We need a floor-standing six-axis arm that takes moulded parts out of injection presses. The buyers are moulding shops that run their own machines round the clock and do their own repairs, so their fitter should be able to change any motor or worn part on site with hand tools. Plan on 300 a year. It carries 6 kg, gripper included, with the centre of mass up to 60 mm in front of the flange. Reach is 950 mm from its own centre line to the flange. With the flange level, it must also get 800 mm out at any height from 700 to 1,000 mm above the floor, which is where the moulds sit. It has to turn through at least 300° and swing half a turn in 1.2 s fully loaded. Repeatability should be 0.1 mm.

Customers' grippers fit ISO 9409-1-40-4-M6. The foot has to bolt down within 500 mm square, and the arm without its stand must stay under 60 kg for their small crane. Each press has 220 V AC, of which we may draw 2.8 kVA, and air at 0.6 MPa. The shops are dry and dusty, up to 40 °C; IP40 will do. The first job is a 110 g polypropylene basket, 126 x 178 mm and 102 high, with a 76 mm sprue under its floor. It must come out, lose its sprue and be set down with nobody near. If someone hits the stop, neither arm nor part may drop, and after a power cut the arm must still know where it is.

The control cabinet is a separate job; you end at its cables. We're a small machine-building shop. We don't have the numbers for tooling that only pays in the thousands, and two fitters put everything together by hand.

# The design

**What the load asks of each joint**

The worst case is the arm stretched level with 6 kg. With the load 60 mm past the flange and the flange 130 mm from J5, J5 carries 6 x 9.81 x 0.19 = 11.2 N m, plus about 1 for the wrist itself. J4 sees the same when the wrist is bent sideways. At J3 the load alone makes 34 N m, at J2 58. With the links, by my mass estimate, that becomes about 60 and 160 N m.

Links of 400 and 370 mm, a shoulder 30 mm forward of J1 and an elbow offset of 135 mm give 30 + 400 + √(135² + 370²) + 130 = 954 mm. The offset lets J4's input shaft and motor lie above J3's motor.

Standing on the floor, the shoulder would be 330 mm up. A level flange at 1,000 mm would then get only about 590 mm out. A 450 mm pedestal puts the shoulder at 780 mm and the flange 923 mm out at that height. It is a welded S235 box, 320 mm square with 4 mm walls, on a 430 mm foot.

**One arm on one side**

A fork round the elbow would have to span 161 mm of barrel and cap, and would need a second bearing in line at each joint. I hang a single upper arm on the right instead and let the reducers' crossed-roller bearings carry it. The price is tilt: I estimate 253 N m at J2 and 135 at J3, where the bearings allow 313 and 156. That holds only if J1 is ramped at no more than 18 rad/s².

**Drives**

J1 needs a hole up its middle, because ten cables pass through it. A motor on the axis would block that hole and leave the harness to wrap round the base. So a 750 W motor stands 52 mm aside and drives a hollow 36.57:1 cycloidal reducer through 28 and 76 teeth, 99:1 in all. Stretched and loaded, the arm has by estimate about 13 kg m², so the ramp takes 13 x 18 = 234 N m of 530 peak. Half a turn takes 3.14/4.14 + 4.14/18 = 0.99 s. The gears' backlash, 0.05 mm at the tightest teeth, becomes 0.05/38/36.57 x 954 = 0.034 mm at the flange. The motor slides ±0.15 mm to set it.

J2 and J3 have no cables through them, so their motors drive strain-wave units directly: 750 W at 100:1 for 178 N m rated, and 400 W at 80:1 for 76.

A motor on J5's axis would stand about 95 mm out of the fork. I lay it across the forearm, 108.7 mm back, with a toothed belt to a flat 50:1 unit: 14 N m rated. J4 has a belt too, and a hollow 50:1 unit: 18 N m. J6's motor sits in line inside the wrist; its 7 N m holds 6 kg up to 119 mm off the axis. Only J5 gets a second bearing, since its flat unit is just 19 mm long.

**Running into the stops**

At full speed a run-away brings about 113, 132 and 66 J to J1, J2 and J3, with the drives still pushing. J2 and J3 meet acetal pads that crush to half their length. J2's takes 13.2 kN x 34 mm x ln 2, less the drive's 9.2 kN x 17 mm, or about 150 J. The force ends near 26 kN, which four 6 mm hardened dowels lead into the reducer's flange at 230 MPa shear. J1 has no angle to spare for pads if it is to turn 340°. There a pin hits a slotted block that slides 9 mm under four M8 screws: (22 − 6.2) kN x 9 mm = 142 J. The pad is renewed afterwards, or the block set back. J1's blow also tilts J2's bearing by up to (22 − 6.2) kN x 85 mm = 1.3 kN m, far over the 313 N m allowed. J3's is tilted past its 156 N m too. Both bearings' static ratings have to be checked against the blow, or the stop made softer.

**Making 300 a year**

The links are hollow and carry bearing seats. The base alone, cut from a 335 x 310 x 212 mm block, would start at 59 kg of aluminium. Permanent moulds for eleven shapes don't pay at this volume. So the base, links and covers are sand castings in A356, heat treated, with draft of mostly 1.5°, 2.5 mm on machined faces, and walls of mostly 7 mm in the base, 6 at the wrist and 4 in the covers. At its waist the upper arm sees about 10 MPa from J2's peak of 433 N m, so there stiffness sets the sections. J1's stop bends it harder, and sideways; that stress has still to be worked out.

J4's shaft, the bearing caps and the motor flanges are turned from 6061. C45 is for the wrist stub, tool flange, J5 pulley and the stop blocks of J2 and J3, and 42CrMo4 for J1's. J1's gears are hobbed and case-hardened 16MnCr5. Most plates are laser-cut, and the shaft guard, cable bridge and J1's tube liner are printed in PA12. Motors with brakes, reducers, belts, seals and connectors are bought.

**Cables and air**

From J1 the harness leaves the turret in a 25 mm conduit, loops past the shoulder and snaps into open clips under a cover on the upper arm. Taking it through J2 and J3 would need hollow units and motors off the axis. The cable is rated for 450° of twist in 0.5 m. J1 asks 170° in 0.3 m and J4 180° in 0.25 m, both gripped at each end. Two lithium cells in the base keep the absolute encoders' counts.

**The basket and its sprue**

Two 30 mm suction cups on an aluminium bar hold the basket by its floor. A nipper on the tool would add 0.52 kg about 0.38 m from J5, or 1.9 N m of the 11.2 that the joint is asked to hold. It stands on a strut on the pedestal instead, and the arm brings the sprue to it.

**Putting it together, and taking it apart**

J1 and the turret are built into the base on the bench, then bolted to the pedestal with four M12. J2, upper arm, elbow, forearm and wrist follow in that order, each link clocked by a dowel, with notches for a 4 mm gauge plate at zero. J2 to J6 are reached by unbolting covers or links. J4's belt comes off once the wrist cables are unplugged and their bridge unscrewed. The connector panel draws out with everything plugged in, so the cells are within reach.

J1's motor can only leave the base downwards, and its corners reach 97 mm from J1's axis. A mere vent in the pedestal's top would shut it in, so the hole there is 220 mm wide. Motor and pinion, 172 mm long, then leave through a doorway in the tube, 200 mm wide and 260 high, behind a 3 mm plate on six M4. The motor's four M6 are undone from below with a long key. Without the plate's help, J1's ramp shears the walls beside the doorway by 234,000/316 x 260/(80,000 x 1,264) = 0.0019 mm, one each way, or 2 x 0.0019/316 x 954 = 0.011 mm at the flange. With the arm stretched, each M12 passes about 425 N to its corner of the 15 mm top, which gives by an estimated 0.002 mm: 0.02 mm at the flange. Both spring back, so the pedestal needs no thicker plate.

**Against the brief**

- Reach: met, 954 mm. Level flange 800 mm out: met, 923 mm at 1,000 mm height and more at 700.
- 6 kg at 60 mm: met on rated torque at every joint by calculation; the limit is 69 mm. On peaks J5 is tight, an estimated 32.5 of 34 N m. This needs a test.
- Turn: met, 340°. Half a turn: met by calculation, 0.99 s.
- Repeatability: to be tested; J1's gears use at least a third of it.
- Flange: met, four M6 on a 40 mm circle round a 50 mm pilot. Foot: met, 430 mm.
- Arm mass: about 53 kg by estimate, to be weighed.
- Supply: the motors' ratings add up to 2.25 kW, and the cabinet must hold the 2.8 kVA limit. To be tested.
- IP40 and 40 °C: to be tested. The wrist has gaskets and is built for IP54.
- Basket out, sprue off, set down: provided for, to be tested.
- Stop: to be tested with the cabinet, which has to drop the supply of the brakes and of the vacuum valve. A normally shut valve would let the part go in a power cut, so this one is normally open: without current the cups hold the part while the air lasts, and the brakes have to hold the arm. J2's needs 160/100 = 1.6 N m at the motor, to be checked in its data.
- Position after a power cut: provided for by the cells. How long they last must be worked out from the encoders' backup current.
- Running round the clock: not shown. The lives of reducers, bearings, belts and twisting cables must be worked out for the press's cycle.
- Repair on site with hand tools: missed for J1's gears and reducer, which sit inside the base and need the arm craned off its pedestal. J4's reducer and the bearing in its drive plate come apart, since J4's shaft slips into that bearing with 0.01 mm of play. But so loose a ring can creep under the belt's pull: a joint that prevents this, and still comes apart with hand tools, has to be worked out. J1's motor comes out by the pedestal's door. Pressed bearings would need a press or a puller, so the spares come pressed to their parts, the two on J5's pulley with its reducer between them. A question for the buyer: may J1's gears and reducer be changed with the arm on the crane?

I accept some other limits. The bar tool leaves only about 1.8 kg at the cups, and its vacuum tubes have no loop at the wrist, so J4 to J6 can't use their full ranges with it. The stops stay open: they are sized by sums alone, and J1's pin presses the edge of its hole in the turret with about 22,000/(12 x 37) x (1 + 6 x 23/37) = 234 MPa, where sand-cast A356-T6 yields at about 165. The hole needs a steel bush in a wider boss, which isn't in the model yet. Each stop must be hit at full speed with 6 kg, the arm stretched and the drive still pushing, and that hole inspected.

**Untried stops and a loose bearing ring**

The model that follows still has J4's slip fit. A new joint there, the bush for J1's pin, the sums for the upper arm and the bearings of J2 and J3 under J1's blow, and the runs into the stops hold up its release.

design.py (build123d, millimetres) builds the pieces and their assembly, and ends with product, the parts list, where each made piece names the folder of its shop programs. Its other words: bodies: what moves as one, the first standing still; joins: how the copies of a body hold; joints: a tree, each at 0 in the pose drawn; holds_by: the pair that keeps a setting, or hand, or load; couples: gears, screws, belts and cables; cables: drawn only; order: each copy with the way it comes from, and how far; show: about six seconds of the product at work; stands: false if it is held, hung or bolted down; mounted: what a wall, door or bench holds; yearly: how many are made in a year; spec: the ratings, loads, sizes and flows of such a product; drives: what moves each axis; tools: tool points with their payload; unit: two parts of one bought reducer or screw; tolerances: datums, sizes and fits that matter, by piece. Part 1 of 6:

FILE: design.py
import math
from bisect import bisect
from functools import cache
from itertools import accumulate
from typing import NamedTuple

from build123d import *


# ---------------------------------------------------------------- axes
SHOULDER_OUT, SHOULDER_UP = 30, 330
UPPER_ARM, ELBOW_OFFSET, FOREARM, WRIST = 400, 135, 370, 130
# From the zero pose (upper arm upright, forearm level); J2, J3 and J5 count forward and down.
POSE = {"J1": -22, "J2": -45, "J3": 63, "J4": 0, "J5": -20, "J6": 0}
RANGE = {"J1": (-170, 170), "J2": (-80, 98), "J3": (-95, 80), "J4": (-180, 180), "J5": (-120, 120), "J6": (-360, 360)}

# ---------------------------------------------------------------- the shop's rules
DRAFT = 1.5
SLOPE = math.tan(math.radians(DRAFT))
STOCK = 2.5  # on cast faces that are machined
LEAD = 0.5  # chamfer at seats and spigots
PLAY = 0.04  # comes off the diameter of a spigot
TIGHT, SLIP = 0.03, 0.05  # a dowel's hole is reamed so much under its size where it is pressed, and over where it slips in
PILOT_DEPTH = 2  # of the recess that centres a link on its reducer
COARSE = {3: 0.5, 4: 0.7, 5: 0.8, 6: 1, 8: 1.25, 10: 1.5, 12: 1.75}
CLEARANCE = {3: 3.4, 4: 4.5, 5: 5.5, 6: 6.6, 8: 9, 10: 10.5, 12: 13.5}
HEAD = {3: 5.5, 4: 7, 5: 8.5, 6: 10, 8: 13, 12: 18}  # ISO 4762
COUNTERBORE = {3: 6, 4: 8, 5: 10, 6: 11, 8: 14}
COUNTERSINK = 2.24  # ISO 10642, times the thread
DRILL_POINT = math.tan(math.radians(20)) / 2  # of a 140 degree drill, times its diameter


# ---------------------------------------------------------------- drives, to catalogue sizes
class Servo(NamedTuple):
    frame: float
    length: float
    flange: float
    pilot: float
    bolt_circle: float
    screw: int
    screws: int
    shaft: float
    shaft_length: float
    key: tuple  # width, from, to
    end_screw: int
    plug: tuple  # width, length, height
    grams: int


class Wave(NamedTuple):
    """A strain-wave unit on a crossed-roller bearing. Heights run from its back to its output face."""
    gear: float
    outer: float
    body: float
    length: float
    flange: tuple
    case: tuple  # bolt circle, count, thread
    output: float
    out: tuple
    back: tuple  # for the motor flange, or on the input hub
    grams: int
    servo: Servo = None  # its shaft goes into the wave generator; without one, the input is a hub
    adapter: float = 0  # thickness of the motor flange
    hub: float = 0
    hollow: float = 0
    flat: bool = False  # the short kind, which is open at its back


SERVO_750 = Servo(80, 132, 8, 70, 90, 6, 4, 19, 35, (6, 15, 27), 5, (20, 14, 12), 2900)
SERVO_400 = Servo(60, 120, 7, 50, 70, 5, 4, 14, 30, (5, 14, 28), 5, (16, 12, 10), 1650)
SERVO_150 = Servo(40, 107, 5, 30, 46, 4, 2, 8, 25, (3, 10, 22), 3, (11, 10, 7), 780)
SERVO_100 = Servo(40, 95, 5, 30, 46, 4, 2, 8, 25, (3, 10, 22), 3, (11, 10, 7), 650)
PILOT_PROUD, PILOT_SEAT = 2.5, 3.65  # a motor's pilot, and its seat with room for an O-ring
PLUGS_AT = 0.55, 0.68  # power and brake, then encoder, as shares of the motor's length
WAVE_32 = Wave(81, 138, 113, 62, (17, 32), (125, 12, 6), 80, (62, 8, 8), (102, 4, 5), 3200, SERVO_750, 14)
WAVE_25 = Wave(63, 107, 86, 52, (14, 26), (96, 10, 5), 63, (47, 8, 6), (78, 4, 4), 1500, SERVO_400, 12)
WAVE_25_HOLLOW = Wave(63, 107, 86, 52, (14, 26), (96, 10, 5), 63, (47, 8, 5), (35, 4, 3), 1600, hub=42, hollow=18)
WAVE_20 = Wave(51, 90, 70, 19, (2, 8), (82, 8, 4), 50, (27, 6, 4), (16, 3, 3), 520, hub=28, hollow=13, flat=True)
WAVE_14 = Wave(35, 73, 56, 41, (8, 15), (65, 8, 4), 34, (17, 6, 4), (47, 4, 3), 520, SERVO_100, 10)
WAVE_NAMES = {WAVE_32: "J2", WAVE_25: "J3", WAVE_25_HOLLOW: "J4", WAVE_20: "J5", WAVE_14: "J6"}
HUB_PROUD, FLAT_HUB_SUNK, FLAT_HUB_BORE = 1, 0.5, 10
# A dowel in each reducer's output clocks the link on it: its size, and how far off the axis it stands.
DOWEL_LENGTH = {4: 10, 6: 12}
OUTPUT_DOWELS = {"J1": (6, -45), "J2": (6, 31), "J3": (4, 23.5), "J4": (4, 23.5), "J5": (4, 19), "J6": (4, 13)}
CLAMP_RING = 3  # steel, between the heads of the output's screws and the casting
# Each joint has a notch in both links; at the axis's zero a 4 mm gauge plate drops into both
NOTCH, NOTCH_DEPTH, NOTCH_REACH = 4, 2.5, 24
# The hollow cycloidal reducer of J1, size 27, with through bolts.
CYCLO_OUTER, CYCLO_BODY, CYCLO_LENGTH, CYCLO_FLANGE, CYCLO_OUTPUT, CYCLO_BORE, CYCLO_RATIO = 186, 152, 57.5, (19, 31), 110, 32, 36.57
CYCLO_CASE, CYCLO_OUT_CIRCLE, CYCLO_BACK_CIRCLE, CYCLO_HUB, CYCLO_HUB_CIRCLE, CYCLO_SPIGOT, CYCLO_HUB_PROUD, CYCLO_HEADS = (170, 12, 8), 90, 128, 56, 46, 36, 3, 10
MODULE, PINION_TEETH, GEAR_TEETH, BACKLASH, GEAR_FACE = 1, 28, 76, 0.05, 11  # the backlash comes off each gear as it is cut
# J1's motor slides toward the gear and away from it in an oblong seat. Its screws clamp it where the motor's encoder reads 0.05 mm of backlash at the tightest teeth: 0.035 mm at full reach.
J1_MOTOR_OFFSET, J1_MESH_SLIDE = MODULE * (PINION_TEETH + GEAR_TEETH) / 2, 0.15
PINION_HUB, PINION_FROM, PINION_WEB = 25, 10, 5
GEAR_CASE_D, GEAR_CASE_DISC, GEAR_CASE_DEPTH, GEAR_ROOM, GEAR_CASE_LIP = 160, 23, 42, 17, 2.5
J1_TUBE_D, J1_TUBE_BORE, J1_TUBE_COLLAR, J1_TUBE_LENGTH, J1_TUBE_TIGHT, J1_SEAL = 30, 25, 34, 111, 30.07, (42, 7)
J1_TUBE_LEAD = 3.5, 20  # length and angle of the cone that opens the seal's lip
# Toothed belts, HTD 3M.
BELT_PITCH, BELT_WIDTH, BELT_BACK, PITCH_LINE = 3, 6, 1.2, 0.38
GROOVE = {"root": (2, 0.28), "mouth": (3, -0.9)}  # diameter, and how far its centre lies under the tips
MOTOR_TEETH, J4_TEETH, J5_TEETH, J4_BELT, J5_BELT = 25, 40, 30, 225, 300
TEETH_FROM, TEETH_TO, PULLEY_RIM = 13, 22, 2.5  # from the motor's face
MOTOR_PLATE, MOTOR_PLATE_HALF, MOTOR_SLOTS, MOTOR_SLIDE = 4, (34, 22), (27.5, 9), 2
J5_BELT_OUT = 3  # J5's motor pulley sits so much further out on its shaft than J4's
# Sealed ball bearings: bore, outside, width, and the outside of the inner ring. Each is pressed on one ring only.
BEARING, SLEEVE_BEARING, TAIL_BEARING = (25, 37, 7, 28.8), (17, 30, 7, 21.2), (8, 16, 5, 10.6)  # 6805, 6903 and 688
JOURNAL, BEARING_SEAT, TAIL_JOURNAL, TAIL_SEAT, TAIL_FLOAT = 25.01, 37.01, 8.005, 16.01, 0.3  # m5 and H7 for the 6805; k5 and H7 for the 688, whose outer ring floats
SEAT_TIGHT, JOURNAL_SLIP = 0.02, 0.01  # N7 and g6 for the 6903 and for the drive plate's 6805, whose aluminium seats stay tight to 75 C
CIRCLIP, CIRCLIP_GROOVE = (1.2, 3), (31.4, 1.3, 2.2)  # DIN 472 for a 30 mm bore: thickness and width; the groove's diameter and width, and the edge behind it
J4_SHAFT_D, J4_SHAFT_BORE, J4_KEY = 27, 19, (3, 2, 14)  # the key's width, and its ends from the bearing's face
SLEEVE_D, SLEEVE_BORE, SLEEVE_TIGHT, SLEEVE_FLANGE, SLEEVE_SEAL = 17, 14, 17.04, (57, 4), (25, 4)
# ---------------------------------------------------------------- hard stops
# Stretched out with 6 kg at full speed, the arm brings 113 J to J1's stop, 132 J to J2's and 66 J to J3's. The sums let the drive push on at its peak, with gravity: 6.2, 9.2 and 4.8 kN at the stop.
# J1 has no angle left for pads: a sleeved pin meets the tooth of a slotted block, which slides 9 mm under four screws. They are tightened to 25 N m and grip 22 kN, which takes 142 J.
# J2 and J3: a lug cast in the upper arm meets the whole nose of an acetal pad, which is pinned to either end of a steel arc. Acetal flows at 100 MPa; crushed to half their length, the pads take 149 and 76 J.
# Their force then ends at 26 and 14 kN, which hardened dowels lead into the reducer's flange, past its screws. After a run-away the pad is renewed, or J1's block is set back.
STOP_BLOCKS = {"J1": (CYCLO_CASE, (77, 105), 8), "J2": (WAVE_32.case, (57, 69.5), 20), "J3": (WAVE_25.case, (43.5, 54), 15)}  # case screws, radii, height
STOP_SCREWS = {"J1": (10, 4), "J2": (7, 3), "J3": (1, 2)}  # the first of the case screws that hold the block, and how many do
STOP_DOWELS = {"J2": (6, 16, (-40, -15, 15, 40)), "J3": (5, 12, (-30, 0, 30))}  # diameter, length, angles from the block's middle
STOP_DOWEL_PLAY, STOP_DOWEL_POSITION = 0.1, 0.03  # in the block; its holes and the flange's are held to that true position, so that all dowels go in and share the blow
STOP_PIN, BUFFER_WALL, J1_TOOTH, J1_SLIDE = (12, 45, 8), 1.5, (11, 20), 9  # the pin's diameter, length, and how far it stands out
STOP_PADS, PAD_PIN = {"J2": (34, 11, 12), "J3": (30, 9, 8)}, (3, 12)  # length, width, height
STOP_LUG, STOP_TRACK, STOP_PAST = 22, 16, 2  # the lug meets a pad so many degrees past the range
CASE_TURN = {"J2": 90, "J3": 0}  # of the reducer in its seat, which puts the motor's plugs where the cables come
# ---------------------------------------------------------------- inner harness
# It is of robot cable for 450 degrees of twist in 0.5 m, and is gripped at both ends of each run that twists: J1 asks 170 degrees in 0.3 m, J4 180 in 0.25 m. Both runs are lined.
# joint: the power cable's diameter, then the lanes of power and encoder cable in J1's tube and in the conduit
HARNESS = {"J1": (6,), "J2": (6, ((6.5, -3.5), (8, 2.5))), "J3": (6, ((0, -7.5), (3.5, 7.5)), ((-2.5, -6.5), (3, -7))), "J4": (4.5, ((-6, -5.5), (-2.5, 8)), ((7, -2.5), (7, 2.5))),
           "J5": (4.5, ((-8, 0), (-6.5, 5)), ((-7.5, -3.5), (-6.5, 1))), "J6": (4.5, ((-2, -1), (2, 2.5)), ((0, 0), (0.5, 6.5)))}
ENCODER_CABLE, SLEEVE_LANE, LEAD_LANE = 4, 2.5, 13
GRIP = 0.6  # a rubber insert is so much larger than its hole, which shuts it on its cables
TURRET_INSERT, SLEEVE_INSERT, CONDUIT_INSERT = (34, 9, 2), (20, 5, 0), (25, 10, 0)  # hole, length, and the thickness of a flange
TUBE_LINER, TUBE_LINER_FLANGE, TUBE_LINER_BARB, TUBE_LINER_SLITS = (22, 24.7), (27, 1.5), (0.5, 2.5), (1.5, 18)
SLEEVE_LINER, SLEEVE_COLLAR = (12, 13.5), 28
J1_BOW, HARNESS_CLIP, HARNESS_CLIP_LOW = (56, 16), (21, 26, 15, 21), 47  # the bow's width and its lowest height; the clip's bore, outside, width, and the reach of its screw
HANGER, HANGER_FOOT, HANGER_SCREWS = (28, 3), 32, (7, 22)  # width and thickness
GUARD, GUARD_BELL, GUARD_EARS, GUARD_SCREWS = (31, 2), (46, 10), (9, 3), (60, 3, 3)  # bore and wall; bore and length; width and thickness
BRIDGE, BRIDGE_LEGS, BRIDGE_SEAT = 10, 33, 22
# ---------------------------------------------------------------- pedestal and nipper
STAND_HEIGHT, STAND_FOOT, STAND_FOOT_THICK, ANCHORS = 450, 430, 10, 190
STAND_SIDE, STAND_WALL, STAND_TOP, STAND_TOP_THICK = 320, 4, 332, 15
STRUT_FOOT, STRUT_ANGLE, STRUT_LENGTH, STRUT_WIDTH, STRUT_THICK, STRUT_SCREWS = (38, -168), 47, 586, 55, 10, (18, 65)
STRUT_PAD, STRUT_EDGE = (85, 45, 12), 0.5  # the bar is extruded with round edges
NIPPER_AT, NIPPER_SIDE, NIPPER_LENGTH, NIPPER_CORNER, NIPPER_CAP, STRUT_VALVE_AT, STRUT_TIE_AT = 545, 46, 72, 9, (44, 14), 312, 440
NIPPER_CHEEKS = (14, 38, 28, 28), (19, 24, 18, 20)  # the two steps of a cheek: how far out, width at root and tip, length
BLADE_THICK, BLADE_PIVOT, BLADE_PIN, BLADE_REACH, BLADE_HEEL, BLADE_OPEN = 12, 12, 6, 42, 28, 12  # the pivot lies so far before the body, and tips and heel so far before the pivot
BLADE_HUB, BLADE_TAIL, BLADE_BEVEL, NIPPER_POCKET, NIPPER_INLET = 9, 30, 25, 11, (10, 10, 16)  # the last three are the inlet's place, diameter and length
# ---------------------------------------------------------------- base
FOOT_X, FOOT_Y, FOOT_THICK, FOOT_CUT_X, FOOT_CUT_Y = 135, 155, 19, 58, 48
FOOT_BOLT_X, FOOT_BOLT_Y, FOOT_SEAT, FOOT_WASHER = 100, 115, 15, (13, 24, 2.5)
FOOT_DOWELS = [(68, -138), (-48, 138)]  # the far one is offset, so that the base goes on one way only
DRUM_R, BASE_HEIGHT, BEAD_R, BEAD_HEIGHT, BASE_WALL = 120, 212, 128, 18, 7
RIB_HALF, RIB_R, DRAIN_AT = 30, 126, -24
BOX_END, BOX_HALF, BOX_LOW, BOX_HIGH, BOX_ROOT = -200, 80, 26, 152, 202
BOX_WINDOW, BOX_FLANGE, PANEL_THICK = (62, 38, 140), 13, 5
BASE_EARTH, EARTH_BOSS, PANEL_EARTH, EARTH_LEAF = 128, (7, 7, 22), 78, 0.8  # heights; the boss's half width, and its face and back behind the panel
DECK, DECK_THICK, DECK_PAD_R, TROUGH, TROUGH_R = 198, 15, 96, 194, 116
SOCKET_Y, SOCKET_Z, SOCKET_HOLES, SOCKET_CUT = 34, 95, (16, 41.5), (17.5, 32.5)  # heavy-duty connectors, size 10B
TRAY_Z, TRAY_HALF, TRAY_LENGTH, TRAY_LIP, TRAY_SHEET, TRAY_SCREWS = 42, 59, 100, 20, 1.5, (34, 52)
BOARD, BOARD_AT, BOARD_HOLES, STANDOFF, CELL, CELL_AT = (50, 104, 1.6), 36, (20, 47), 8, (26, 50), (82, 28)
# ---------------------------------------------------------------- turret
SHOULDER_R, SHOULDER_FACE, SHOULDER_END, SHOULDER_CAP, TURRET_WALL, SHOULDER_RING = 78, -66, 134, 24, 7, 18
SHOULDER_END_R = 74.5
NECK_R, NECK_FOOT, NECK_TOP, NECK_BACK, NECK_PAD = 76, 232, 292, -102, (58, 254)
NECK_FLOOR, NECK_PAD_BLEND, CABLE_BOSS = 13, 5, (22, 260)  # the pad runs out past J1's pilot
PAD_Y, PAD_HALF, PAD_PROUD = (-58, -26), 21, 3
TURRET_GLAND = -73, 262
CONDUIT_D, GLAND_THREAD, GLAND_PITCH = 25, 32, 1.5
# ---------------------------------------------------------------- upper arm
ARM_INNER, ARM_RIM, ARM_WAIST, ARM_HUBS, ARM_GAP, ARM_SWEEP = -90, -140, 46, (77, 61), 2, 220
ARM_WEB, ARM_FLOOR, ARM_POCKET, ARM_RIB = 12, 8, (55, 42, 35), 6
# along the arm, half width, height
SPINE = [(-61, 61, 32), (6, 61, 32), (45, 54, 36), (90, 43, 47), (140, 41, 54), (240, 41, 52), (320, 42, 44), (365, 46, 36), (396, 48, 32), (448, 48, 32)]
SPINE_WINDOWS, SPINE_WINDOW_WIDTH, SPINE_SEAT = ((38, 128), (305, 418)), 32, 22
SPINE_GATES, SPINE_GATE = (98, 335), 28  # each window opens to the rim at the back, so that the cover comes off the conduit
SPINE_SCREWS = (24, -43), (29, 150), (29, 285), (23, 430)
CONDUIT_Y, CLIPS, CLIP_SCREW = -158, (185, 250), 21
COVER_WALL = 4
# ---------------------------------------------------------------- elbow
BARREL_R, BARREL_FACE, BARREL_END, BARREL_CAP, ELBOW_WALL, BARREL_RING = 60, -73, 68, 20, 6, 16
CASE_BACK, CASE_FRONT, CASE_HALF, CASE_LOW, CASE_HIGH, CASE_CORNER = -62, -8, 49, 43, 186, 22
THROAT_BACK, THROAT_FRONT, THROAT_NEAR, THROAT_FAR = -42, 55, 43, 60
NOSE_R, NOSE_RING_R, NOSE_RING, NOSE_FACE = 48, 55, 81, 100
DRIVE_PLATE, ELBOW_COVER, ELBOW_COVER_RISE, ELBOW_COVER_SEAT = 10, 54, 13, 42
ELBOW_COVER_SCREWS, DRIVE_PLATE_SCREWS, DRIVE_PLATE_DOWEL = ((38, 104), (14, 174)), ((42.5, 78), (42.5, 138)), (43, 122)
WRIST_SOCKETS, RETAINERS = ((-29, 154, 20), (29, 154, 16)), 22  # power, then signal: place and thread; the screws that keep J4's bearing in
ELBOW_GLAND, ELBOW_GLAND_FACE, GLAND_BOSS = (-36, 124), -53, 46
VALVE_PAD, VALVE_PAD_TOP, VALVE_PAD_SCREWS, BRACKET, VALVE_AT, EJECTOR_AT = (14, 57, 10), 187, (22, 49), (15, 75, -10, 68, 3), (35, 42), (63, 40)
# ---------------------------------------------------------------- forearm and wrist
FORK_ROOT, FORK_GAP, FORK_SIDE, FORK_R, FORK_FLOOR, FOREARM_WALL = 292, 38, 60, 56, 46, 6
NECK_WALL, NECK_BORE, ACCESS_D = 12, 38, 60
# along the forearm, half width, half height, fullness
FOREARM_ROWS = [(126, 44, 44, 2), (152, 44, 44, 2), (185, 51, 46, 2.7), (218, 64, 50, 4.6), (260, 66, 53, 5), (320, 66, 51, 5), (372, 65, 48, 5)]
SIDE_COVER_START, SIDE_COVER, SIDE_RIM, SIDE_CROWN, SIDE_HEIGHT = 219, (41, 55), 5, (29, 39), 18  # pairs: half height and radius
SIDE_SCREWS = (228, 33), (312, 35), (405, 35)
GASKET, GASKET_SEATED = 1, 0.8
WRIST_R, WRIST_HALF, WRIST_NOSE_R, WRIST_FACE, WRIST_WALL = 54, 37, 36.5, 74, 6
WRIST_SEAT, STUB_SPIGOT, STUB_FLANGE, STUB_CIRCLE, STUB_BORE, BEARING_Y = -26, 36, (56, 4), 46, 20, 42
J6_HEAD_ROOM = 1  # J6's seat runs so far past the screw heads on the motor flange
J6_SEAT_DEPTH = WAVE_14.flange[0] + WAVE_14.adapter + WAVE_14.back[2] + J6_HEAD_ROOM
# J6's two leads, power and signal: diameter, place in the bush, the plane of its coil under the side cover, and its connector's place and width
J6_LEADS = (3.5, (4, -3), 63.5, 7, 11), (3, (0, -3), 68, -7, 8)
J6_COIL = 19, 19, 20, 22, 25, 27, 28, 28.5, 29  # its radius at each quarter turn
J6_SOCKET_X, J6_SOCKET_RISE, J6_SOCKET, J6_PLUG, J6_SOCKET_SCREW = -82, 12, 14, 12, (20, 17)
# The flange is ISO 9409-1-40-4-M6, with two more holes for a plate on three screws.
FLANGE_D, FLANGE_PILOT, FLANGE_RECESS, FLANGE_CIRCLE, FLANGE_WEB = 56, 50, 25, 40, 9
FLANGE_HOLES, TOOL_SCREWS, SPARE_HOLES, FLANGE_DOWEL = (0, 60, 90, 180, 270, 300), (60, 180, 300), (0, 120, 240), 135
# ---------------------------------------------------------------- tool and workpiece
TOOL_WIDTH, TOOL_BAR, TOOL_PLATE, TOOL_RECESS, TOOL_UP, TOOL_DOWN, TOOL_REACH, TOOL_DROP, TOOL_PAIR = 55, 16, 20, 3, 32, 36, 266, 185, 18
TIES_ON_BAR, TIE_ON_POST, TIED_AT = (28, 222), -120, -18
CUP_BAR, CUP_X, CUP_SPAN, CUP_D = (46, 120, 8), 238, 88, 30
BASKET, BASKET_AT, BASKET_TURN, BASKET_TAPER, BASKET_CORNER, BASKET_FOOT, BASKET_WALL, SPRUE = (126, 178, 102), (262, 26, -253), 12, 4.5, 26, 8, 1.5, 76
BASKET_RIM, HANDLE_RISE, HAND_HOLE, HAND_HOLE_LIP = 7, 13, (62, 24), 4  # the rolled rim's diameter, and how far it arches at each end
WEAVE_ROWS, WEAVE_STRANDS, WEAVE_PITCH, WEAVE_GAP, WEAVE_PROUD, WEAVE_EYE = 12, 24, 7.5, 1.5, 1.5, (3, 4)  # strands in a row; the eye's width and height


# ================================================================ features
def facing(normal, at=0.0, u=0.0, v=0.0):
    """The plane that looks along "+x", "-y" and so on, at that place on the axis. u and v move its origin along the other two axes, in their order."""
    k, sign = "xyz".index(normal[1]), 1 if normal[0] == "+" else -1
    origin, way = [u, v], [0, 0]
    origin.insert(k, at), way.insert(k, sign)
    return Plane(tuple(origin), (0, 1, 0) if k == 0 else (1, 0, 0), tuple(way))


def circle_of(pitch_circle, count, first=None):
    """Evenly spaced; the first lies half a pitch from the u axis unless an angle is given."""
    return [polar(pitch_circle / 2, (180 / count if first is None else first) + 360 * k / count) for k in range(count)]


def polar(radius, angle):
    return radius * math.cos(math.radians(angle)), radius * math.sin(math.radians(angle))


def both_sides(spots):
    return [(side * u, v) for u, v in spots for side in (1, -1)]


def corners_of(u, v):
    return [(u, v), (-u, v), (-u, -v), (u, -v)]


def box_of(u0, u1, v0, v1, radius=0):
    return [(u0, v0, radius), (u1, v0, radius), (u1, v1, radius), (u0, v1, radius)]


def path_of(corners):
    """Lines (start, end, None) and arcs (start, end, centre) round the corners (u, v) or (u, v, radius). A negative radius is a chamfer."""
    turns = []
    for before, here, after in zip(corners[-1:] + corners[:-1], corners, corners[1:] + corners[:1]):
        p, radius = Vector(*here[:2]), here[2] if len(here) > 2 else 0
        if radius:
            a, b = (Vector(*before[:2]) - p).normalized(), (Vector(*after[:2]) - p).normalized()
            half = math.acos(a.dot(b)) / 2
            reach = radius / math.tan(half) if radius > 0 else -radius
            turns.append((p + a * reach, p + b * reach, p + (a + b).normalized() * (radius / math.sin(half)) if radius > 0 else None))
        else:
            turns.append((p, p, None))
    path = []
    for turn, following in zip(turns, turns[1:] + turns[:1]):
        path += [piece for piece in (turn, (turn[1], following[0], None)) if (piece[1] - piece[0]).length > 1e-6]
    return path


def inset(corners, by):
    """The outline moved inward; outward, if by is negative."""
    turn = math.copysign(1, sum(a[0] * b[1] - b[0] * a[1] for a, b in zip(corners, corners[1:] + corners[:1])))
    moved = []
    for before, here, after in zip(corners[-1:] + corners[:-1], corners, corners[1:] + corners[:1]):
        p = Vector(*here[:2])
        a, b = (p - Vector(*before[:2])).normalized(), (Vector(*after[:2]) - p).normalized()
        p += Vector(-a.Y - b.Y, a.X + b.X) * (turn * by / (1 + a.dot(b)))
        moved.append((p.X, p.Y, max((here[2] if len(here) > 2 else 0) - by * turn * math.copysign(1, a.cross(b).Z), 0)))
    return moved


def sketch_of(corners, on=Plane.XY):
    edges = [Edge.make_line(a, b) if c is None else Edge.make_three_point_arc(a, c + ((a + b) / 2 - c).normalized() * (a - c).length, b) for a, b, c in path_of(corners)]
    with BuildSketch(on) as sketch:
        add(Face(Wire(edges)))
    return sketch.sketch


def prism(corners, on, height, mode=Mode.ADD, taper=0):
    extrude(sketch_of(corners, on), height, dir=on.z_dir, taper=taper, mode=mode)


def spin(profile, on=Plane.XY, mode=Mode.ADD):
    """Revolves the corners (radius, height) about the plane's normal."""
    revolve(sketch_of(profile, Plane(on.origin, on.x_dir, -on.y_dir)), Axis(on.origin, on.z_dir), mode=mode)


def ring(inner, outer, low, high, on=Plane.XY, mode=Mode.ADD):
    spin(box_of(inner / 2, outer / 2, low, high), on, mode)


def lozenge(half_u, v0, v1, radius, lean=SLOPE):
    """A rounded box whose sides at v0 and v1 lean in from u = 0, for draft."""
    drop = half_u * lean
    return [(0, v0), (half_u, v0 + drop, radius), (half_u, v1 - drop, radius), (0, v1), (-half_u, v1 - drop, radius), (-half_u, v0 + drop, radius)]


def cushion(corners, near, far, edge):
    """The outline (x, z) as a body from y = -near to far, with draft from y = 0 and rounded edges."""
    with BuildPart() as pad:
        extrude(sketch_of(corners, Plane.XZ), near, dir=(0, -1, 0), taper=DRAFT)
        extrude(sketch_of(corners, Plane.XZ), far, dir=(0, 1, 0), taper=DRAFT)
        ends = pad.faces().sort_by(Axis.Y)
        fillet(ends[0].edges() + ends[-1].edges(), edge)
    return pad.part


def blend(part, bodies, radius):
    """Rounds the seams where the bodies meet."""
    skins = [body.shells()[0] for body in bodies]
    fillet([e for e in part.edges() if sum(skin.distance_to(e @ 0.37) < 1e-3 for skin in skins) > 1], radius)


def turned(profile, on=Plane.XY):
    with BuildPart() as piece:
        spin(profile, on)
    return piece.part


def pillars(spots, on, d, height, mode=Mode.ADD):
    with Locations(*(on.location * Pos(u, v) for u, v in spots)):
        Cylinder(d / 2, height, align=(Align.CENTER, Align.CENTER, Align.MIN), mode=mode)


def hexagon(across_flats, low, high, on=Plane.XY, mode=Mode.ADD):
    prism(circle_of(across_flats / math.cos(math.pi / 6), 6, 0), on.offset(low), high - low, mode)


def keyhole(start, half, radius, corner, sweep=14):
    """A round end about the origin, with a straight tail that begins at u = start."""
    lean = math.acos((half + sweep) / (radius + sweep))
    reach = (radius * math.cos(lean) - half) / math.tan(lean) + radius * math.sin(lean)
    side = [(start, -half, corner), (-reach, -half, sweep), (-radius * math.tan(lean / 2), -radius, radius), (radius, -radius, radius)]
    return side + [(u, -v, r) for u, v, r in side[::-1]]


def dog_bone(r0, r1, waist, length, sweep):
    """Two round ends, length apart along v, that run into a straight waist through hollow arcs of radius sweep."""
    side = []
    for radius, at, way in ((r0, 0, 1), (r1, length, -1)):
        lean = math.acos((waist + sweep) / (radius + sweep))
        reach = (radius * math.cos(lean) - waist) / math.tan(lean) + radius * math.sin(lean)
        side += [(radius, at - way * radius, radius), (radius, at + way * radius * math.tan(lean / 2), radius), (waist, at + way * reach, sweep)][::way]
    return side + [(-u, v, r) for u, v, r in side[::-1]]


def arc_bar(radius, width, angle, past, corner):
    """A bar that is bent round the origin, to that angle at either side of +v, and runs straight on by past."""
    half, sin, cos = width / 2, math.sin(math.radians(angle)), math.cos(math.radians(angle))
    end = [((radius + by) * sin + past * cos, (radius + by) * cos - past * sin, corner) for by in (half, -half)]
    outer, inner = ((0, r / cos, r) for r in (radius + half, radius - half))
    return [outer, *end, inner, *[(-u, v, r) for u, v, r in end[::-1]]]


class Holes(NamedTuple):
    """A pattern of holes that go into the plane. depth is that of the full diameter, the thread or the reamed part."""
    on: Plane
    spots: list
    d: float
    depth: float
    kind: str = "plain"  # or "tap", "ream"
    head: tuple = ()  # a counterbore's diameter and depth
    sink: float = 0  # a countersink's diameter
    sunk: float = 0  # how far the plane lies under the metal round it
    flat: bool = False  # reamed right down to a flat floor

    @property
    def pilot(self):
        return round({"plain": self.d, "tap": self.d - COARSE.get(self.d, 0), "ream": round(self.d) - 0.2}[self.kind], 2)

    @property
    def drilled(self):
        return self.depth + {"plain": 0, "tap": 2 * COARSE.get(self.d, 0), "ream": 1}[self.kind]

    @property
    def tip(self):
        return self.depth if self.flat else self.drilled + self.pilot * DRILL_POINT

    def threads(self):
        return [{"male": False, "d": self.d, "pitch": COARSE[self.d], "from": list(self.on.from_local_coords((u, v, 0))), "to": list(self.on.from_local_coords((u, v, -self.depth)))} for u, v in self.spots]

    def places(self, lift=0.0):
        """Where the screws' heads bear, lift above the plane or the counterbore's floor."""
        return [self.on.location * Pos(u, v, lift - (self.head[1] if self.head else 0)) for u, v in self.spots]


class Seat(NamedTuple):
    """A flat-bottomed bore into the plane; one that fits is H7."""
    on: Plane
    d: float
    depth: float
    fit: bool = False
    lead: float = LEAD


def bolt_circle(on, pattern, depth, kind="plain", first=None, **words):
    """Tapped or clearance holes for a pattern (bolt circle, count, thread)."""
    pitch_circle, count, thread = pattern
    return Holes(on, circle_of(pitch_circle, count, first), thread if kind == "tap" else CLEARANCE[thread], depth, kind, **words)


def drill(*patterns):
    for h in patterns:
        mouth = [(h.head[0] / 2, 0), (h.head[0] / 2, -h.head[1]), (h.d / 2, -h.head[1])] if h.head else [(h.sink / 2, 0), (h.d / 2, (h.d - h.sink) / 2)] if h.sink else [(h.d / 2, 0)]
        below = [(h.pilot / 2, -h.depth), (h.pilot / 2, -h.drilled)] if h.kind != "plain" and not h.flat else []
        hole = turned([(0, 0), *mouth, (h.d / 2, -h.depth), *below, (0, -h.tip)])
        with Locations(*(h.on.location * Pos(u, v) for u, v in h.spots)):
            add(hole, mode=Mode.SUBTRACT)


def bore(*seats):
    for s in seats:
        mouth = [(s.d / 2 + s.lead, 0), (s.d / 2, -s.lead)] if s.lead else [(s.d / 2, 0)]
        spin([(0, 0), *mouth, (s.d / 2, -s.depth), (0, -s.depth)], s.on, Mode.SUBTRACT)


def dowel_hole(joint, on, fit, **words):
    """For the dowel of that joint's output. fit is -TIGHT or SLIP."""
    d, radius = OUTPUT_DOWELS[joint]
    return Holes(on, [(radius, 0)], d + fit, DOWEL_LENGTH[d] / 2 + 0.5, "ream", **words)


def zero_mark(face, radius, angle=0):
    """The plane of a notch in the rim of a face: its origin is the notch's root, and u points outward."""
    return Plane(face.location * Rot(0, 0, angle) * Pos(radius - NOTCH_DEPTH, 0))


def notch(*marks):
    for mark in marks:
        prism(box_of(0, NOTCH_REACH, -NOTCH / 2, NOTCH / 2, NOTCH / 2), mark.offset(-NOTCH), NOTCH + 1, Mode.SUBTRACT)


def face_off(*planes):
    """Takes away all that stands over each plane."""
    for plane in planes:
        prism(box_of(-600, 600, -600, 600), plane, 60, Mode.SUBTRACT)


# ================================================================ lofted skins
def section(x, y0, y1, z0, z1, n, mid, slope, side):
    """The outline across X at x: y0 to y1 wide at height mid, z0 to z1 high. n: 2 an ellipse, 3 full, 6 nearly square; (above, below) if they differ. Both halves lean in from mid by slope, the draft."""
    y, half, edges = (y0 + y1) / 2, (y1 - y0) / 2, []
    for high, power in zip((z1 - mid, z0 - mid), n if isinstance(n, tuple) else (n, n)):
        if abs(high) < 1e-6:
            edges.append(Edge.make_line((x, y1, mid), (x, y0, mid)))
            continue
        lean = min(slope * abs(high), 0.6 * half)
        turns = [k * math.pi / 400 for k in range(401)]
        rise = [abs(math.sin(t)) ** (2 / power) if 0 < k < 400 else 0 for k, t in enumerate(turns)]
        fine = [Vector(x, y + (half - lean * r) * math.copysign(abs(math.cos(t)) ** (2 / power), math.cos(t)), mid + high * r) for t, r in zip(turns, rise)]
        run = [0, *accumulate((b - a).length for a, b in zip(fine, fine[1:]))]
        spots = [(bisect(run, s := run[-1] * k / 12) - 1, s) for k in range(1, 12)]
        points = [fine[0], *(fine[i] + (fine[i + 1] - fine[i]) * ((s - run[i]) / (run[i + 1] - run[i])) for i, s in spots), fine[-1]]
        ways = [Vector(0, -lean, way * high).normalized() * (run[-1] / 12) for way in (1, -1)]
        edges.append(Edge.make_spline(points, ways, parameters=list(range(13)), scale=False))
    return Wire([edges[side < 0], Edge.make_line((x, y0, mid), (x, y1, mid))] if side else edges)


def rounded(s, depth, how):
    """Rows that close the end s over depth: a "dome", a barrel about "y" or "z" (which narrows at its tip, for draft), or "flat" with an edge of that radius."""
    x, y0, y1, z0, z1, n, mid = s
    y, out = (y0 + y1) / 2, []
    for f in (0.12, 0.2, 0.3, 0.4, 0.5, 0.6, 0.7, 0.8, 0.87, 0.93, 0.97, 0.99, 1):
        fy, fz = {"dome": (f, f), "y": (1, f), "z": (f, 1 - (1 - f) ** 4 * 1.3), "flat": (1, 1)}[how]
        edge = abs(depth) * (1 - f) * (how == "flat")
        out.append((x + depth * (1 - math.sqrt(1 - f * f)), y + (y0 - y) * fy + edge, y + (y1 - y) * fy - edge, mid + (z0 - mid) * fz + edge, mid + (z1 - mid) * fz - edge, n, mid))
    return out


def even(rows):
    """Rows at even steps, on curves that pass through the given ones and never overshoot them: a loft through uneven sections bulges."""
    flat = [(*r[:5], *(r[5] if isinstance(r[5], tuple) else (r[5], r[5])), r[6]) for r in rows]
    steps = [math.hypot(b[0] - a[0], max(abs(v - u) for u, v in zip(a[1:5], b[1:5]))) for a, b in zip(flat, flat[1:])]
    rates = [[(v - u) / h for u, v in zip(a, b)] for a, b, h in zip(flat, flat[1:], steps)]
    slopes = [rates[0], *([2 * p * q / (p + q) if p * q > 0 else 0 for p, q in zip(a, b)] for a, b in zip(rates, rates[1:])), rates[-1]]
    out, count = [], min(max(round(sum(steps) / 15), 20), 40)
    for i in range(count):
        s, k = i * sum(steps) / (count - 1), 0
        while k < len(steps) - 1 and s > steps[k]:
            s, k = s - steps[k], k + 1
        t, h = s / steps[k], steps[k]
        r = [(1 + 2 * t) * (1 - t) ** 2 * a + t * (1 - t) ** 2 * h * p + t * t * (3 - 2 * t) * b + t * t * (t - 1) * h * q for a, b, p, q in zip(flat[k], flat[k + 1], slopes[k], slopes[k + 1])]
        out.append((*r[:5], (r[5], r[6]), r[7]))
    return out


def laid(rows, wall, start, end, past):
    rows = [(*r[:5], r[5] if len(r) > 5 else 2.5, r[6] if len(r) > 6 else (r[3] + r[4]) / 2) for r in rows]
    if wall:
        slope = lambda k, i: (rows[min(k + 1, len(rows) - 1)][i] - rows[max(k - 1, 0)][i]) / (rows[min(k + 1, len(rows) - 1)][0] - rows[max(k - 1, 0)][0])
        rows = [(r[0], *(r[i] + wall * math.hypot(1, slope(k, i)) * (1 if i % 2 else -1) for i in range(1, 5)), *r[5:]) for k, r in enumerate(rows)]
    for way, how in ((1, start), (-1, end)):
        first, rest = (rows[0], rows[1:]) if way > 0 else (rows[-1], rows[-2::-1])
        first = (first[0] + way * (wall if how else -past * bool(wall)), *first[1:])
        rows = ((rounded(first, way * max(how[0] - wall, 1), how[1]) if how else [first]) + rest)[::way]
    return even(rows)


def body(rows, wall=0.0, start=None, end=None, side=0, past=1.0, draft=1.5, at=Plane.XY):
    """A smooth solid along X through rows (x, y0, y1, z0, z1, n, mid); n and mid may be left off; mid = z0 (a flat bottom) is for solid bodies with square or dome ends only.
    start, end: (depth, "dome", "y", "z" or "flat") closes that end inside the first or last x, round or with an edge radius, and the next row lies further in than depth; None cuts it square and leaves it open.
    With wall: the room inside, which runs past an open end. side: 1 or -1 gives only what lies above or below mid; a room then reaches 1 past it, so that a half shell is the one less the other. at: where X, Y and Z lie."""
    rows = [(*r[:6], r[6] - side * bool(wall)) for r in laid(rows, wall, start, end, past)]
    near = [(rows[max(k - 1, 0)], rows[min(k + 1, len(rows) - 1)]) for k in range(len(rows))]
    steep = [min(math.hypot(1, max(abs(b[1] - a[1]), abs(b[2] - a[2])) / (b[0] - a[0])), 4) for a, b in near]
    return Solid.make_loft([at * section(*r, math.tan(math.radians(draft)) * s, side) for r, s in zip(rows, steep)])


# ================================================================ standard parts
@cache
def make_screw(name):
    """By its name, such as "ISO4762 M4x12"."""
    standard, size = name.split()
    d, length = map(int, size[1:].split("x"))
    tip = [(0, -length), (d / 2, -length, -0.12 * d)]
    head, key = {
        "ISO4762": ([(d / 2, 0), (HEAD[d] / 2, 0), (HEAD[d] / 2, d, -0.1 * d), (0, d)], (0.8 * d, 0.45 * d, d)),
        "ISO7380": ([(d / 2, 0), (0.95 * d, 0), (0.95 * d, 0.55 * d, 0.45 * d), (0, 0.55 * d)], (0.65 * d, 0.2 * d, d)),
        "ISO10642": ([(d / 2, (1 - COUNTERSINK) * d / 2), (COUNTERSINK * d / 2, 0), (0, 0)], (0.65 * d, -0.45 * d, 0)),
        "ISO4026": ([(d / 2, 0), (0, 0)], (0.5 * d, -0.4 * length, 0))}[standard]
    with BuildPart() as screw:
        spin(tip + head)
        hexagon(*key, mode=Mode.SUBTRACT)
    return screw.part


@cache
def make_dowel(d, length):
    return turned([(0, 0), (d / 2, 0, -d / 10), (d / 2, length, -d / 10), (0, length)])


@cache
def make_ring(inner, outer, height):
    """Washers, spacers, buffers and the rings of bearings."""
    return turned(box_of(inner / 2, outer / 2, 0, height))


def make_inner_ring(size):
    inner, _, width, between = size
    return make_ring(inner, between, width)


def make_outer_ring(size):
    _, outer, width, between = size
    return make_ring(between + 0.1, outer, width)


def make_stop_sleeve():
    d, _, out = STOP_PIN
    return make_ring(d - 0.4, d + 2 * BUFFER_WALL, out - 1)


def make_circlip():
    (thick, width), outer = CIRCLIP, CIRCLIP_GROOVE[0]
    eyes = [polar(outer / 2 - width + 0.2, side * 25) for side in (1, -1)]
    with BuildPart() as clip:
        ring(outer - 2 * width, outer, 0, thick)
        prism([(0, 0), polar(outer, -25), polar(outer, 25)], Plane.XY, thick, Mode.SUBTRACT)
        pillars(eyes, Plane.XY, 4.2, thick)
        pillars(eyes, Plane.XY, 2, thick, Mode.SUBTRACT)
    return clip.part


@cache
def make_earth_lug():
    """A ring terminal, whose barrel points along y."""
    with BuildPart() as lug:
        prism(box_of(-4, 4, -4, 10, 3.9), Plane.XY, EARTH_LEAF)
        prism(box_of(-2, 2, -4, 0, 1.5), facing("+y", 7), 7)
        Hole(4.3 / 2)
    return lug.part


def make_grease_nipple():
    with BuildPart() as nipple:  # DIN 71412 C, whose head points along -x
        ring(0, 6, -5.5, 0)
        hexagon(9, 0, 18)
        spin([(0, 0), (2.4, 0), (2.4, 8), (3.25, 9), (3.25, 10), (2.2, 12), (0, 12)], facing("-x", 0, 0, 14))
    return nipple.part


def make_clinch_nut():
    return turned([(1.5, -0.9), (2.1, -0.9), (2.1, 0), (3.15, 0), (3.15, 1.5), (1.5, 1.5)])


@cache
def make_o_ring(inner, cord):
    with BuildPart() as o_ring:
        Torus((inner + cord) / 2, cord / 2)
    return o_ring.part


def make_lip_seal(shaft, outer, height):
    a, b = shaft / 2, outer / 2
    return turned([(a, 0.5), (a + 1, 0), (b, 0), (b, height), (b - 1.5, height), (b - 1.5, 1.5), (a + 2, 1.5), (a + 2, height - 2), (a, height - 2)])


@cache
def make_thin_nut():
    with BuildPart() as nut:  # ISO 4035 M10
        hexagon(16, 0, 5)
        Hole(5)
    return nut.part


# ================================================================ servomotors: the face is z = 0, the shaft points up, the plugs are at +y
def servo_outline(s):
    cut = s.frame * 0.045
    return box_of(-s.frame / 2, s.frame / 2, -s.frame / 2, s.frame / 2, -max(cut, s.frame - (s.bolt_circle + 2 * s.screw) / math.sqrt(2)))


def servo_stations(s):
    """Where the stator case, the brake and the encoder end."""
    return -0.62 * s.length, -0.84 * s.length, -s.length


def servo_bearing(s):
    return s.shaft + 1, round(s.frame * 0.52), round(s.frame * 0.14)


def servo_case(s, top, bottom):
    prism(box_of(-s.frame / 2, s.frame / 2, -s.frame / 2, s.frame / 2, s.frame * 0.1), Plane.XY.offset(bottom), top - bottom)
    relief = s.bolt_circle / 2 / math.sqrt(2) - HEAD[s.screw] / 2 - 0.6
    for turn in range(0, 360, 90):  # room for the screws and the driver
        prism(box_of(relief, s.frame, relief, s.frame, HEAD[s.screw] / 2), Plane.XY.rotated((0, 0, turn)).offset(bottom), top - bottom, Mode.SUBTRACT)


@cache
def make_motor(s):
    end, (inner, outer, width) = servo_stations(s)[0], servo_bearing(s)
    with BuildPart() as motor:
        servo_case(s, -s.flange, end)
        prism(servo_outline(s), Plane.XY.offset(-s.flange), s.flange)
        spin([(0, 0), (s.pilot / 2 - PLAY / 2, 0), (s.pilot / 2 - PLAY / 2, PILOT_PROUD, -0.4), (0, PILOT_PROUD)])
        spin([(0, 3), (s.shaft / 2 + 0.5, 3), (s.shaft / 2 + 0.5, -1), (outer / 2, -1), (outer / 2, -1 - width), (s.frame * 0.41, -1 - width), (s.frame * 0.41, end + width + 1),
              (outer / 2, end + width + 1), (outer / 2, end + 1), (inner / 2 + 1, end + 1), (inner / 2 + 1, end), (0, end)], mode=Mode.SUBTRACT)
        pillars(circle_of(s.bolt_circle, s.screws, 45), Plane.XY.offset(-s.flange), CLEARANCE[s.screw], s.flange, Mode.SUBTRACT)
    return motor.part


@cache
def make_stator(s):
    end, width = servo_stations(s)[0], servo_bearing(s)[2]
    top, bottom, bore_r, outer_r, heads = -width - 2, end + width + 2, s.frame * 0.25, s.frame * 0.41, s.frame * 0.1
    return turned([(bore_r, bottom + heads), (bore_r + 1.5, bottom + heads), (bore_r + 1.5, bottom, 1), (outer_r - 1.5, bottom, 1), (outer_r - 1.5, bottom + heads), (outer_r, bottom + heads),
                   (outer_r, top - heads), (outer_r - 1.5, top - heads), (outer_r - 1.5, top, 1), (bore_r + 1.5, top, 1), (bore_r + 1.5, top - heads), (bore_r, top - heads)])


def key_outline(s):
    width, start, end = s.key
    return box_of(-width / 2, width / 2, start, end, width / 2)


def key_plane(s):
    return facing("-y", -s.shaft / 2 + 0.6 * s.key[0])


def rotor_thread(s):
    return Holes(Plane.XY.offset(s.shaft_length), [(0, 0)], s.end_screw, 2 * s.end_screw + 1, "tap")


@cache
def make_rotor(s):
    """Shaft, magnets, brake disc and encoder disc."""
    (end, brake, encoder), (inner, _, width) = servo_stations(s), servo_bearing(s)
    journal, magnets, disc = inner / 2 - 0.03, s.frame * 0.25 - 0.4, s.frame * 0.34
    top, bottom = -width - 1.05, end + width + 1.05
    with BuildPart() as rotor:
        spin([(0, s.shaft_length), (s.shaft / 2 - 0.01, s.shaft_length, -LEAD), (s.shaft / 2 - 0.01, -1), (journal, -1), (journal, top), (journal + 1.5, top), (journal + 1.5, top - 4), (magnets, top - 4),
              (magnets, bottom + 4), (journal + 1.5, bottom + 4), (journal + 1.5, bottom), (journal, bottom), (journal, end - 2.2), (disc, end - 2.2), (disc, end - 4.8), (s.shaft * 0.35, end - 4.8),
              (s.shaft * 0.35, brake - 3), (disc * 0.7, brake - 3), (disc * 0.7, brake - 4), (0, brake - 4)])
        prism(key_outline(s), key_plane(s), s.key[0], Mode.SUBTRACT)
        drill(rotor_thread(s))
    return rotor.part


@cache
def make_key(s):
    with BuildPart() as key:  # DIN 6885 A
        prism(key_outline(s), key_plane(s), s.key[0])
    return key.part


@cache
def make_brake(s):
    end, brake, _ = servo_stations(s)
    with BuildPart() as housing:
        servo_case(s, end, brake)
        spin([(0, end), (s.shaft / 2 + 2, end), (s.shaft / 2 + 2, end - 2), (s.frame * 0.36, end - 2), (s.frame * 0.36, end - 5), (s.shaft / 2, end - 5), (s.shaft / 2, brake), (0, brake)], mode=Mode.SUBTRACT)
        ring(s.frame * 0.44, s.frame * 0.68, brake + 2, end - 5, mode=Mode.SUBTRACT)  # the coil's room
    return housing.part


@cache
def make_encoder(s):
    _, brake, encoder = servo_stations(s)
    with BuildPart() as housing:
        servo_case(s, brake, encoder)
        ring(0, s.frame * 0.76, encoder + 2, brake, mode=Mode.SUBTRACT)
        ring(0, s.frame * 0.76, brake - 7, brake - 5.5)  # the sensor's board
    return housing.part


@cache
def make_plug(s):
    width, length, height = s.plug
    with BuildPart() as plug:
        prism(box_of(-width / 2, width / 2, -length / 2, length / 2, 2), facing("+y"), height)
        chamfer(plug.faces().sort_by(Axis.Y)[-1].edges(), 0.8)
    return plug.part


def plug_places(s):
    return [Pos(0, s.frame / 2, -share * s.length) for share in PLUGS_AT]


def motor_bearing_places(s):
    return [Pos(0, 0, -1 - servo_bearing(s)[2]), Pos(0, 0, servo_stations(s)[0] + 1)]


# ================================================================ strain-wave units: the back is z = 0, the output is on top
TEETH_START, OUTPUT_PROUD, O_RING_CORD = 3.5, 3, 1.5


def wave_bearing(w):
    """Where the output's ring begins, and the height and half diagonal of the rollers."""
    low = w.length - max(1.5 * w.out[2] + 4, round(0.4 * w.length))
    roller = round(w.output / 28, 1)
    return low, low + roller + 0.6, roller


def wave_teeth(w):
    """Where the teeth begin, where the cam ends, and where the teeth end."""
    return (1, 6.5, 7.5) if w.flat else (TEETH_START, TEETH_START + 0.16 * w.gear, TEETH_START + 0.18 * w.gear)


def wave_race(w, grow=0.0):
    _, z, r = wave_bearing(w)
    return [(w.output / 2 - r - grow, z), (w.output / 2, z - r - grow), (w.output / 2 + r + grow, z), (w.output / 2, z + r + grow)]

def wave_threads(w):
    """The tapped holes of the output, and those of the back or the input hub."""
    back, depth = (FLAT_HUB_SUNK, wave_teeth(w)[1] - FLAT_HUB_SUNK) if w.flat else (0 if w.servo else -HUB_PROUD, 2.5 * w.back[2] + 0.5)
    return bolt_circle(Plane.XY.offset(w.length), w.out, 1.5 * w.out[2] + 3, "tap"), bolt_circle(facing("-z", back), w.back, depth, "tap", first=0)


def wave_o_ring(w):
    return w.gear + 6 if w.servo and w.gear > 60 else 0


@cache
def make_circular_spline(w):
    """With the case and the outer ring of the bearing."""
    low, top, body, gear = wave_bearing(w)[0], w.length - OUTPUT_PROUD, w.body / 2 - PLAY / 2, w.gear / 2
    hub, teeth = w.hub / 2, wave_teeth(w)[2]
    back = ([(gear + 0.1, 2.5), (gear + 2, 2.5), (gear + 2, 0)] if w.servo else [(gear + 0.1, 0)] if w.flat
            else [(gear + 0.1, 3), (hub + 0.5, 3), (hub + 0.5, 2), (hub + 3, 2), (hub + 3, 0)])
    with BuildPart() as case:
        spin([*back, (body, 0, -LEAD), (body, w.flange[0]), (w.outer / 2, w.flange[0]), (w.outer / 2, w.flange[1], -LEAD), (body, w.flange[1]), (body, top, -LEAD),
              (w.output / 2 + 3, top), (w.output / 2 + 3, top - 2.5), (w.output / 2 + 0.05, top - 2.5), (w.output / 2 + 0.05, low), (gear + 1.5, low), (gear + 1.5, teeth), (gear + 0.1, teeth)])
        spin(wave_race(w), mode=Mode.SUBTRACT)
        drill(bolt_circle(Plane.XY.offset(w.flange[1]), w.case, w.flange[1] - w.flange[0]))
        if w.servo:
            drill(wave_threads(w)[1])
        if WAVE_NAMES[w] in STOP_DOWELS:
            drill(flange_dowel_holes(w))
        if wave_o_ring(w):
            ring(wave_o_ring(w) - 0.2, wave_o_ring(w) + 4, 0, 0.77 * O_RING_CORD, mode=Mode.SUBTRACT)
    return case.part


@cache
def make_flexspline(w):
    """The thin cup, with the output flange."""
    low, gear, centre = wave_bearing(w)[0], w.gear / 2, (w.hollow or (HEAD[w.servo.end_screw] + 1.5 if w.servo else 6)) / 2
    with BuildPart() as cup:
        spin([(gear - 0.8, wave_teeth(w)[0]), (gear, wave_teeth(w)[0]), (gear, low - 0.3), (w.output / 2 - PLAY / 2, low - 0.3), (w.output / 2 - PLAY / 2, w.length, -LEAD),
              (centre, w.length), (centre, low - 1.3), (gear - 0.8, low - 1.3)])
        spin(wave_race(w, 0.04), mode=Mode.SUBTRACT)
        drill(wave_threads(w)[0], dowel_hole(WAVE_NAMES[w], Plane.XY.offset(w.length), SLIP if w is WAVE_25_HOLLOW else -TIGHT))
    return cup.part


@cache
def make_rollers(w):
    return turned(wave_race(w))


@cache
def make_wave_seal(w):
    return turned(box_of(w.output / 2 - 0.45, w.output / 2 + 3, w.length - OUTPUT_PROUD - 2.5, w.length - OUTPUT_PROUD))


def make_input_seal(w):
    return turned(box_of(w.hub / 2 - 0.45, w.hub / 2 + 3, 0, 2))


def shaft_end(w):
    """The height of the motor's shaft end in the unit."""
    return w.servo.shaft_length - w.adapter


HUB_RECESS = J4_SHAFT_D - 1


@cache
def make_wave_generator(w):
    rim, (start, top, _) = w.gear / 2 - 0.85, wave_teeth(w)
    with BuildPart() as cam:
        ring(0, 2 * rim, start, top)
        if s := w.servo:
            spin([(0, 0.5), (s.shaft * 0.75 + 1.5, 0.5), (s.shaft * 0.75 + 1.5, shaft_end(w) + 3, -LEAD), (0, shaft_end(w) + 3)])
            bore(Seat(facing("-z", 0.5), s.shaft, shaft_end(w) - 0.5))
            prism(box_of(-s.key[0] / 2, s.key[0] / 2, -s.shaft / 2 - 0.45 * s.key[0], 0), Plane.XY, shaft_end(w), Mode.SUBTRACT)
            Hole(CLEARANCE[s.end_screw] / 2)
        elif w.flat:
            ring(0, w.hub, FLAT_HUB_SUNK, top)
            bore(Seat(facing("-z", FLAT_HUB_SUNK), FLAT_HUB_BORE, top))
            drill(wave_threads(w)[1])
        else:
            ring(0, w.hub, -HUB_PROUD, top)
            bore(Seat(facing("-z", -HUB_PROUD), HUB_RECESS, 2.5), Seat(facing("+z", top), *SLEEVE_SEAL))
            drill(wave_threads(w)[1])
            Hole(J4_SHAFT_BORE / 2)
    return cam.part


# ================================================================ the cycloidal reducer, laid out in the same way
CRANKS = circle_of(80, 3, 0)
THROUGH_BOLTS = [polar(CYCLO_OUT_CIRCLE / 2, post + side) for post in (60, 180, 300) for side in (-14, 14)]
GEAR_CASE_SCREWS = [polar(CYCLO_BACK_CIRCLE / 2, angle) for angle in (30, 150, 210, 270, 330)]
CYCLO_BACK = Holes(facing("-z"), [(u, -v) for u, v in GEAR_CASE_SCREWS], 5, 9, "tap")
CYCLO_INPUT = bolt_circle(facing("-z", -CYCLO_HUB_PROUD), (CYCLO_HUB_CIRCLE, 6, 4), 7, "tap")
CYCLO_O_RING, CYCLO_DISCS, CYCLO_BEARINGS, CYCLO_DISC, CYCLO_BEARING, CYCLO_THROW = 142, (21, 30), (12, 39), 8, (CYCLO_OUTPUT + 0.06, 134, 8), 1.3
CYCLO_TOP, CYCLO_SEAL = CYCLO_LENGTH - 6.5, (120, 3)
CYCLO_OUTLET = Holes(facing("+y", CYCLO_BODY / 2, 0, 36), [(0, 0)], 5, 13, "tap", head=(9.5, 0.4))  # the old grease leaves here


def make_pin_ring():
    body, (low, high), (inner, outer, width) = CYCLO_BODY / 2 - PLAY / 2, CYCLO_FLANGE, CYCLO_BEARING
    top, land = CYCLO_TOP, CYCLO_OUTPUT / 2 + 0.3
    with BuildPart() as case:
        spin([(land, 0), (body, 0, -LEAD), (body, low), (CYCLO_OUTER / 2, low), (CYCLO_OUTER / 2, high, -1), (body, high), (body, top, -1), (land, top),
              (land, CYCLO_BEARINGS[1] + width), (outer / 2, CYCLO_BEARINGS[1] + width), (outer / 2, CYCLO_BEARINGS[1]), (64, CYCLO_BEARINGS[1]),
              (64, CYCLO_BEARINGS[0] + width), (outer / 2, CYCLO_BEARINGS[0] + width), (outer / 2, CYCLO_BEARINGS[0]), (land, CYCLO_BEARINGS[0])])
        ring(CYCLO_O_RING - 0.2, CYCLO_O_RING + 5.2, 0, 1.55, mode=Mode.SUBTRACT)
        bore(Seat(facing("+z", top), *CYCLO_SEAL, lead=0))
        drill(bolt_circle(Plane.XY.offset(high), CYCLO_CASE, high - low), CYCLO_BACK, CYCLO_OUTLET)
    return case.part


def make_cyclo_seal():
    return turned(box_of(CYCLO_OUTPUT / 2 - 0.7, CYCLO_SEAL[0] / 2, CYCLO_TOP - CYCLO_SEAL[1], CYCLO_TOP))


def carrier_post(turn, grow=0.0):
    return inset([(*polar(r, turn + angle), 4) for r, angle in ((33, -22), (57, -24), (55, 0), (57, 24), (33, 22))], -grow)


def make_carrier():
    with BuildPart() as carrier:
        spin([(CYCLO_HUB / 2 + 0.05, 1), (CYCLO_OUTPUT / 2 - PLAY / 2, 1), (CYCLO_OUTPUT / 2 - PLAY / 2, CYCLO_LENGTH, -LEAD), (CYCLO_BORE / 2, CYCLO_LENGTH),
              (CYCLO_BORE / 2, 48.1), (24.1, 48.1), (24.1, 41.9), (20.05, 41.9), (20.05, 8.3), (CYCLO_HUB / 2 + 0.05, 8.3)])
        ring(0, CYCLO_OUTPUT, CYCLO_DISCS[0] - 0.5, CYCLO_DISCS[1] + CYCLO_DISC + 0.5, mode=Mode.SUBTRACT)
        for turn in (60, 180, 300):
            prism(carrier_post(turn, -1.5), Plane.XY.offset(CYCLO_DISCS[0] - 1), 2 * CYCLO_DISC + 3)
        pillars(CRANKS, Plane.XY.offset(11), 16, 38, Mode.SUBTRACT)
        drill(Holes(facing("-z", 1), THROUGH_BOLTS, CLEARANCE[8], CYCLO_LENGTH, head=(COUNTERBORE[8], CYCLO_HEADS - 1)), dowel_hole("J1", Plane.XY.offset(CYCLO_LENGTH), -TIGHT))
    return carrier.part


@cache
def make_cycloid_disc():
    with BuildPart() as disc:
        with Locations((CYCLO_THROW, 0)):
            Cylinder(62.4, CYCLO_DISC, align=(Align.CENTER, Align.CENTER, Align.MIN))
        Hole(22)
        for turn in (60, 180, 300):
            prism(carrier_post(turn), Plane.XY, CYCLO_DISC, Mode.SUBTRACT)
        pillars(CRANKS, Plane.XY, 24, CYCLO_DISC, Mode.SUBTRACT)
    return disc.part


def make_crank():
    return turned([(0, 11), (8, 11), (8, CYCLO_DISCS[0]), (12, CYCLO_DISCS[0]), (12, CYCLO_DISCS[1] + CYCLO_DISC), (8, CYCLO_DISCS[1] + CYCLO_DISC), (8, 49), (0, 49)])


def make_centre_shaft():
    low = -CYCLO_HUB_PROUD
    with BuildPart() as shaft:
        spin([(CYCLO_BORE / 2, low - 3), (CYCLO_SPIGOT / 2 - PLAY / 2, low - 3, -LEAD), (CYCLO_SPIGOT / 2 - PLAY / 2, low), (CYCLO_HUB / 2, low), (CYCLO_HUB / 2, 8), (20, 8), (20, 42), (24, 42), (24, 48), (CYCLO_BORE / 2, 48)])
        drill(CYCLO_INPUT)
    return shaft.part


# ================================================================ electrical and air fittings
SOCKET_FLANGE, SOCKET_HEIGHT, SOCKET_INSERT, HOOD_HEIGHT, GLAND_LENGTH = 5, 27, 20, 62, 36
CODING_PINS = (11, 27), (-11, 27)  # power, then signal: neither hood goes onto the other's socket
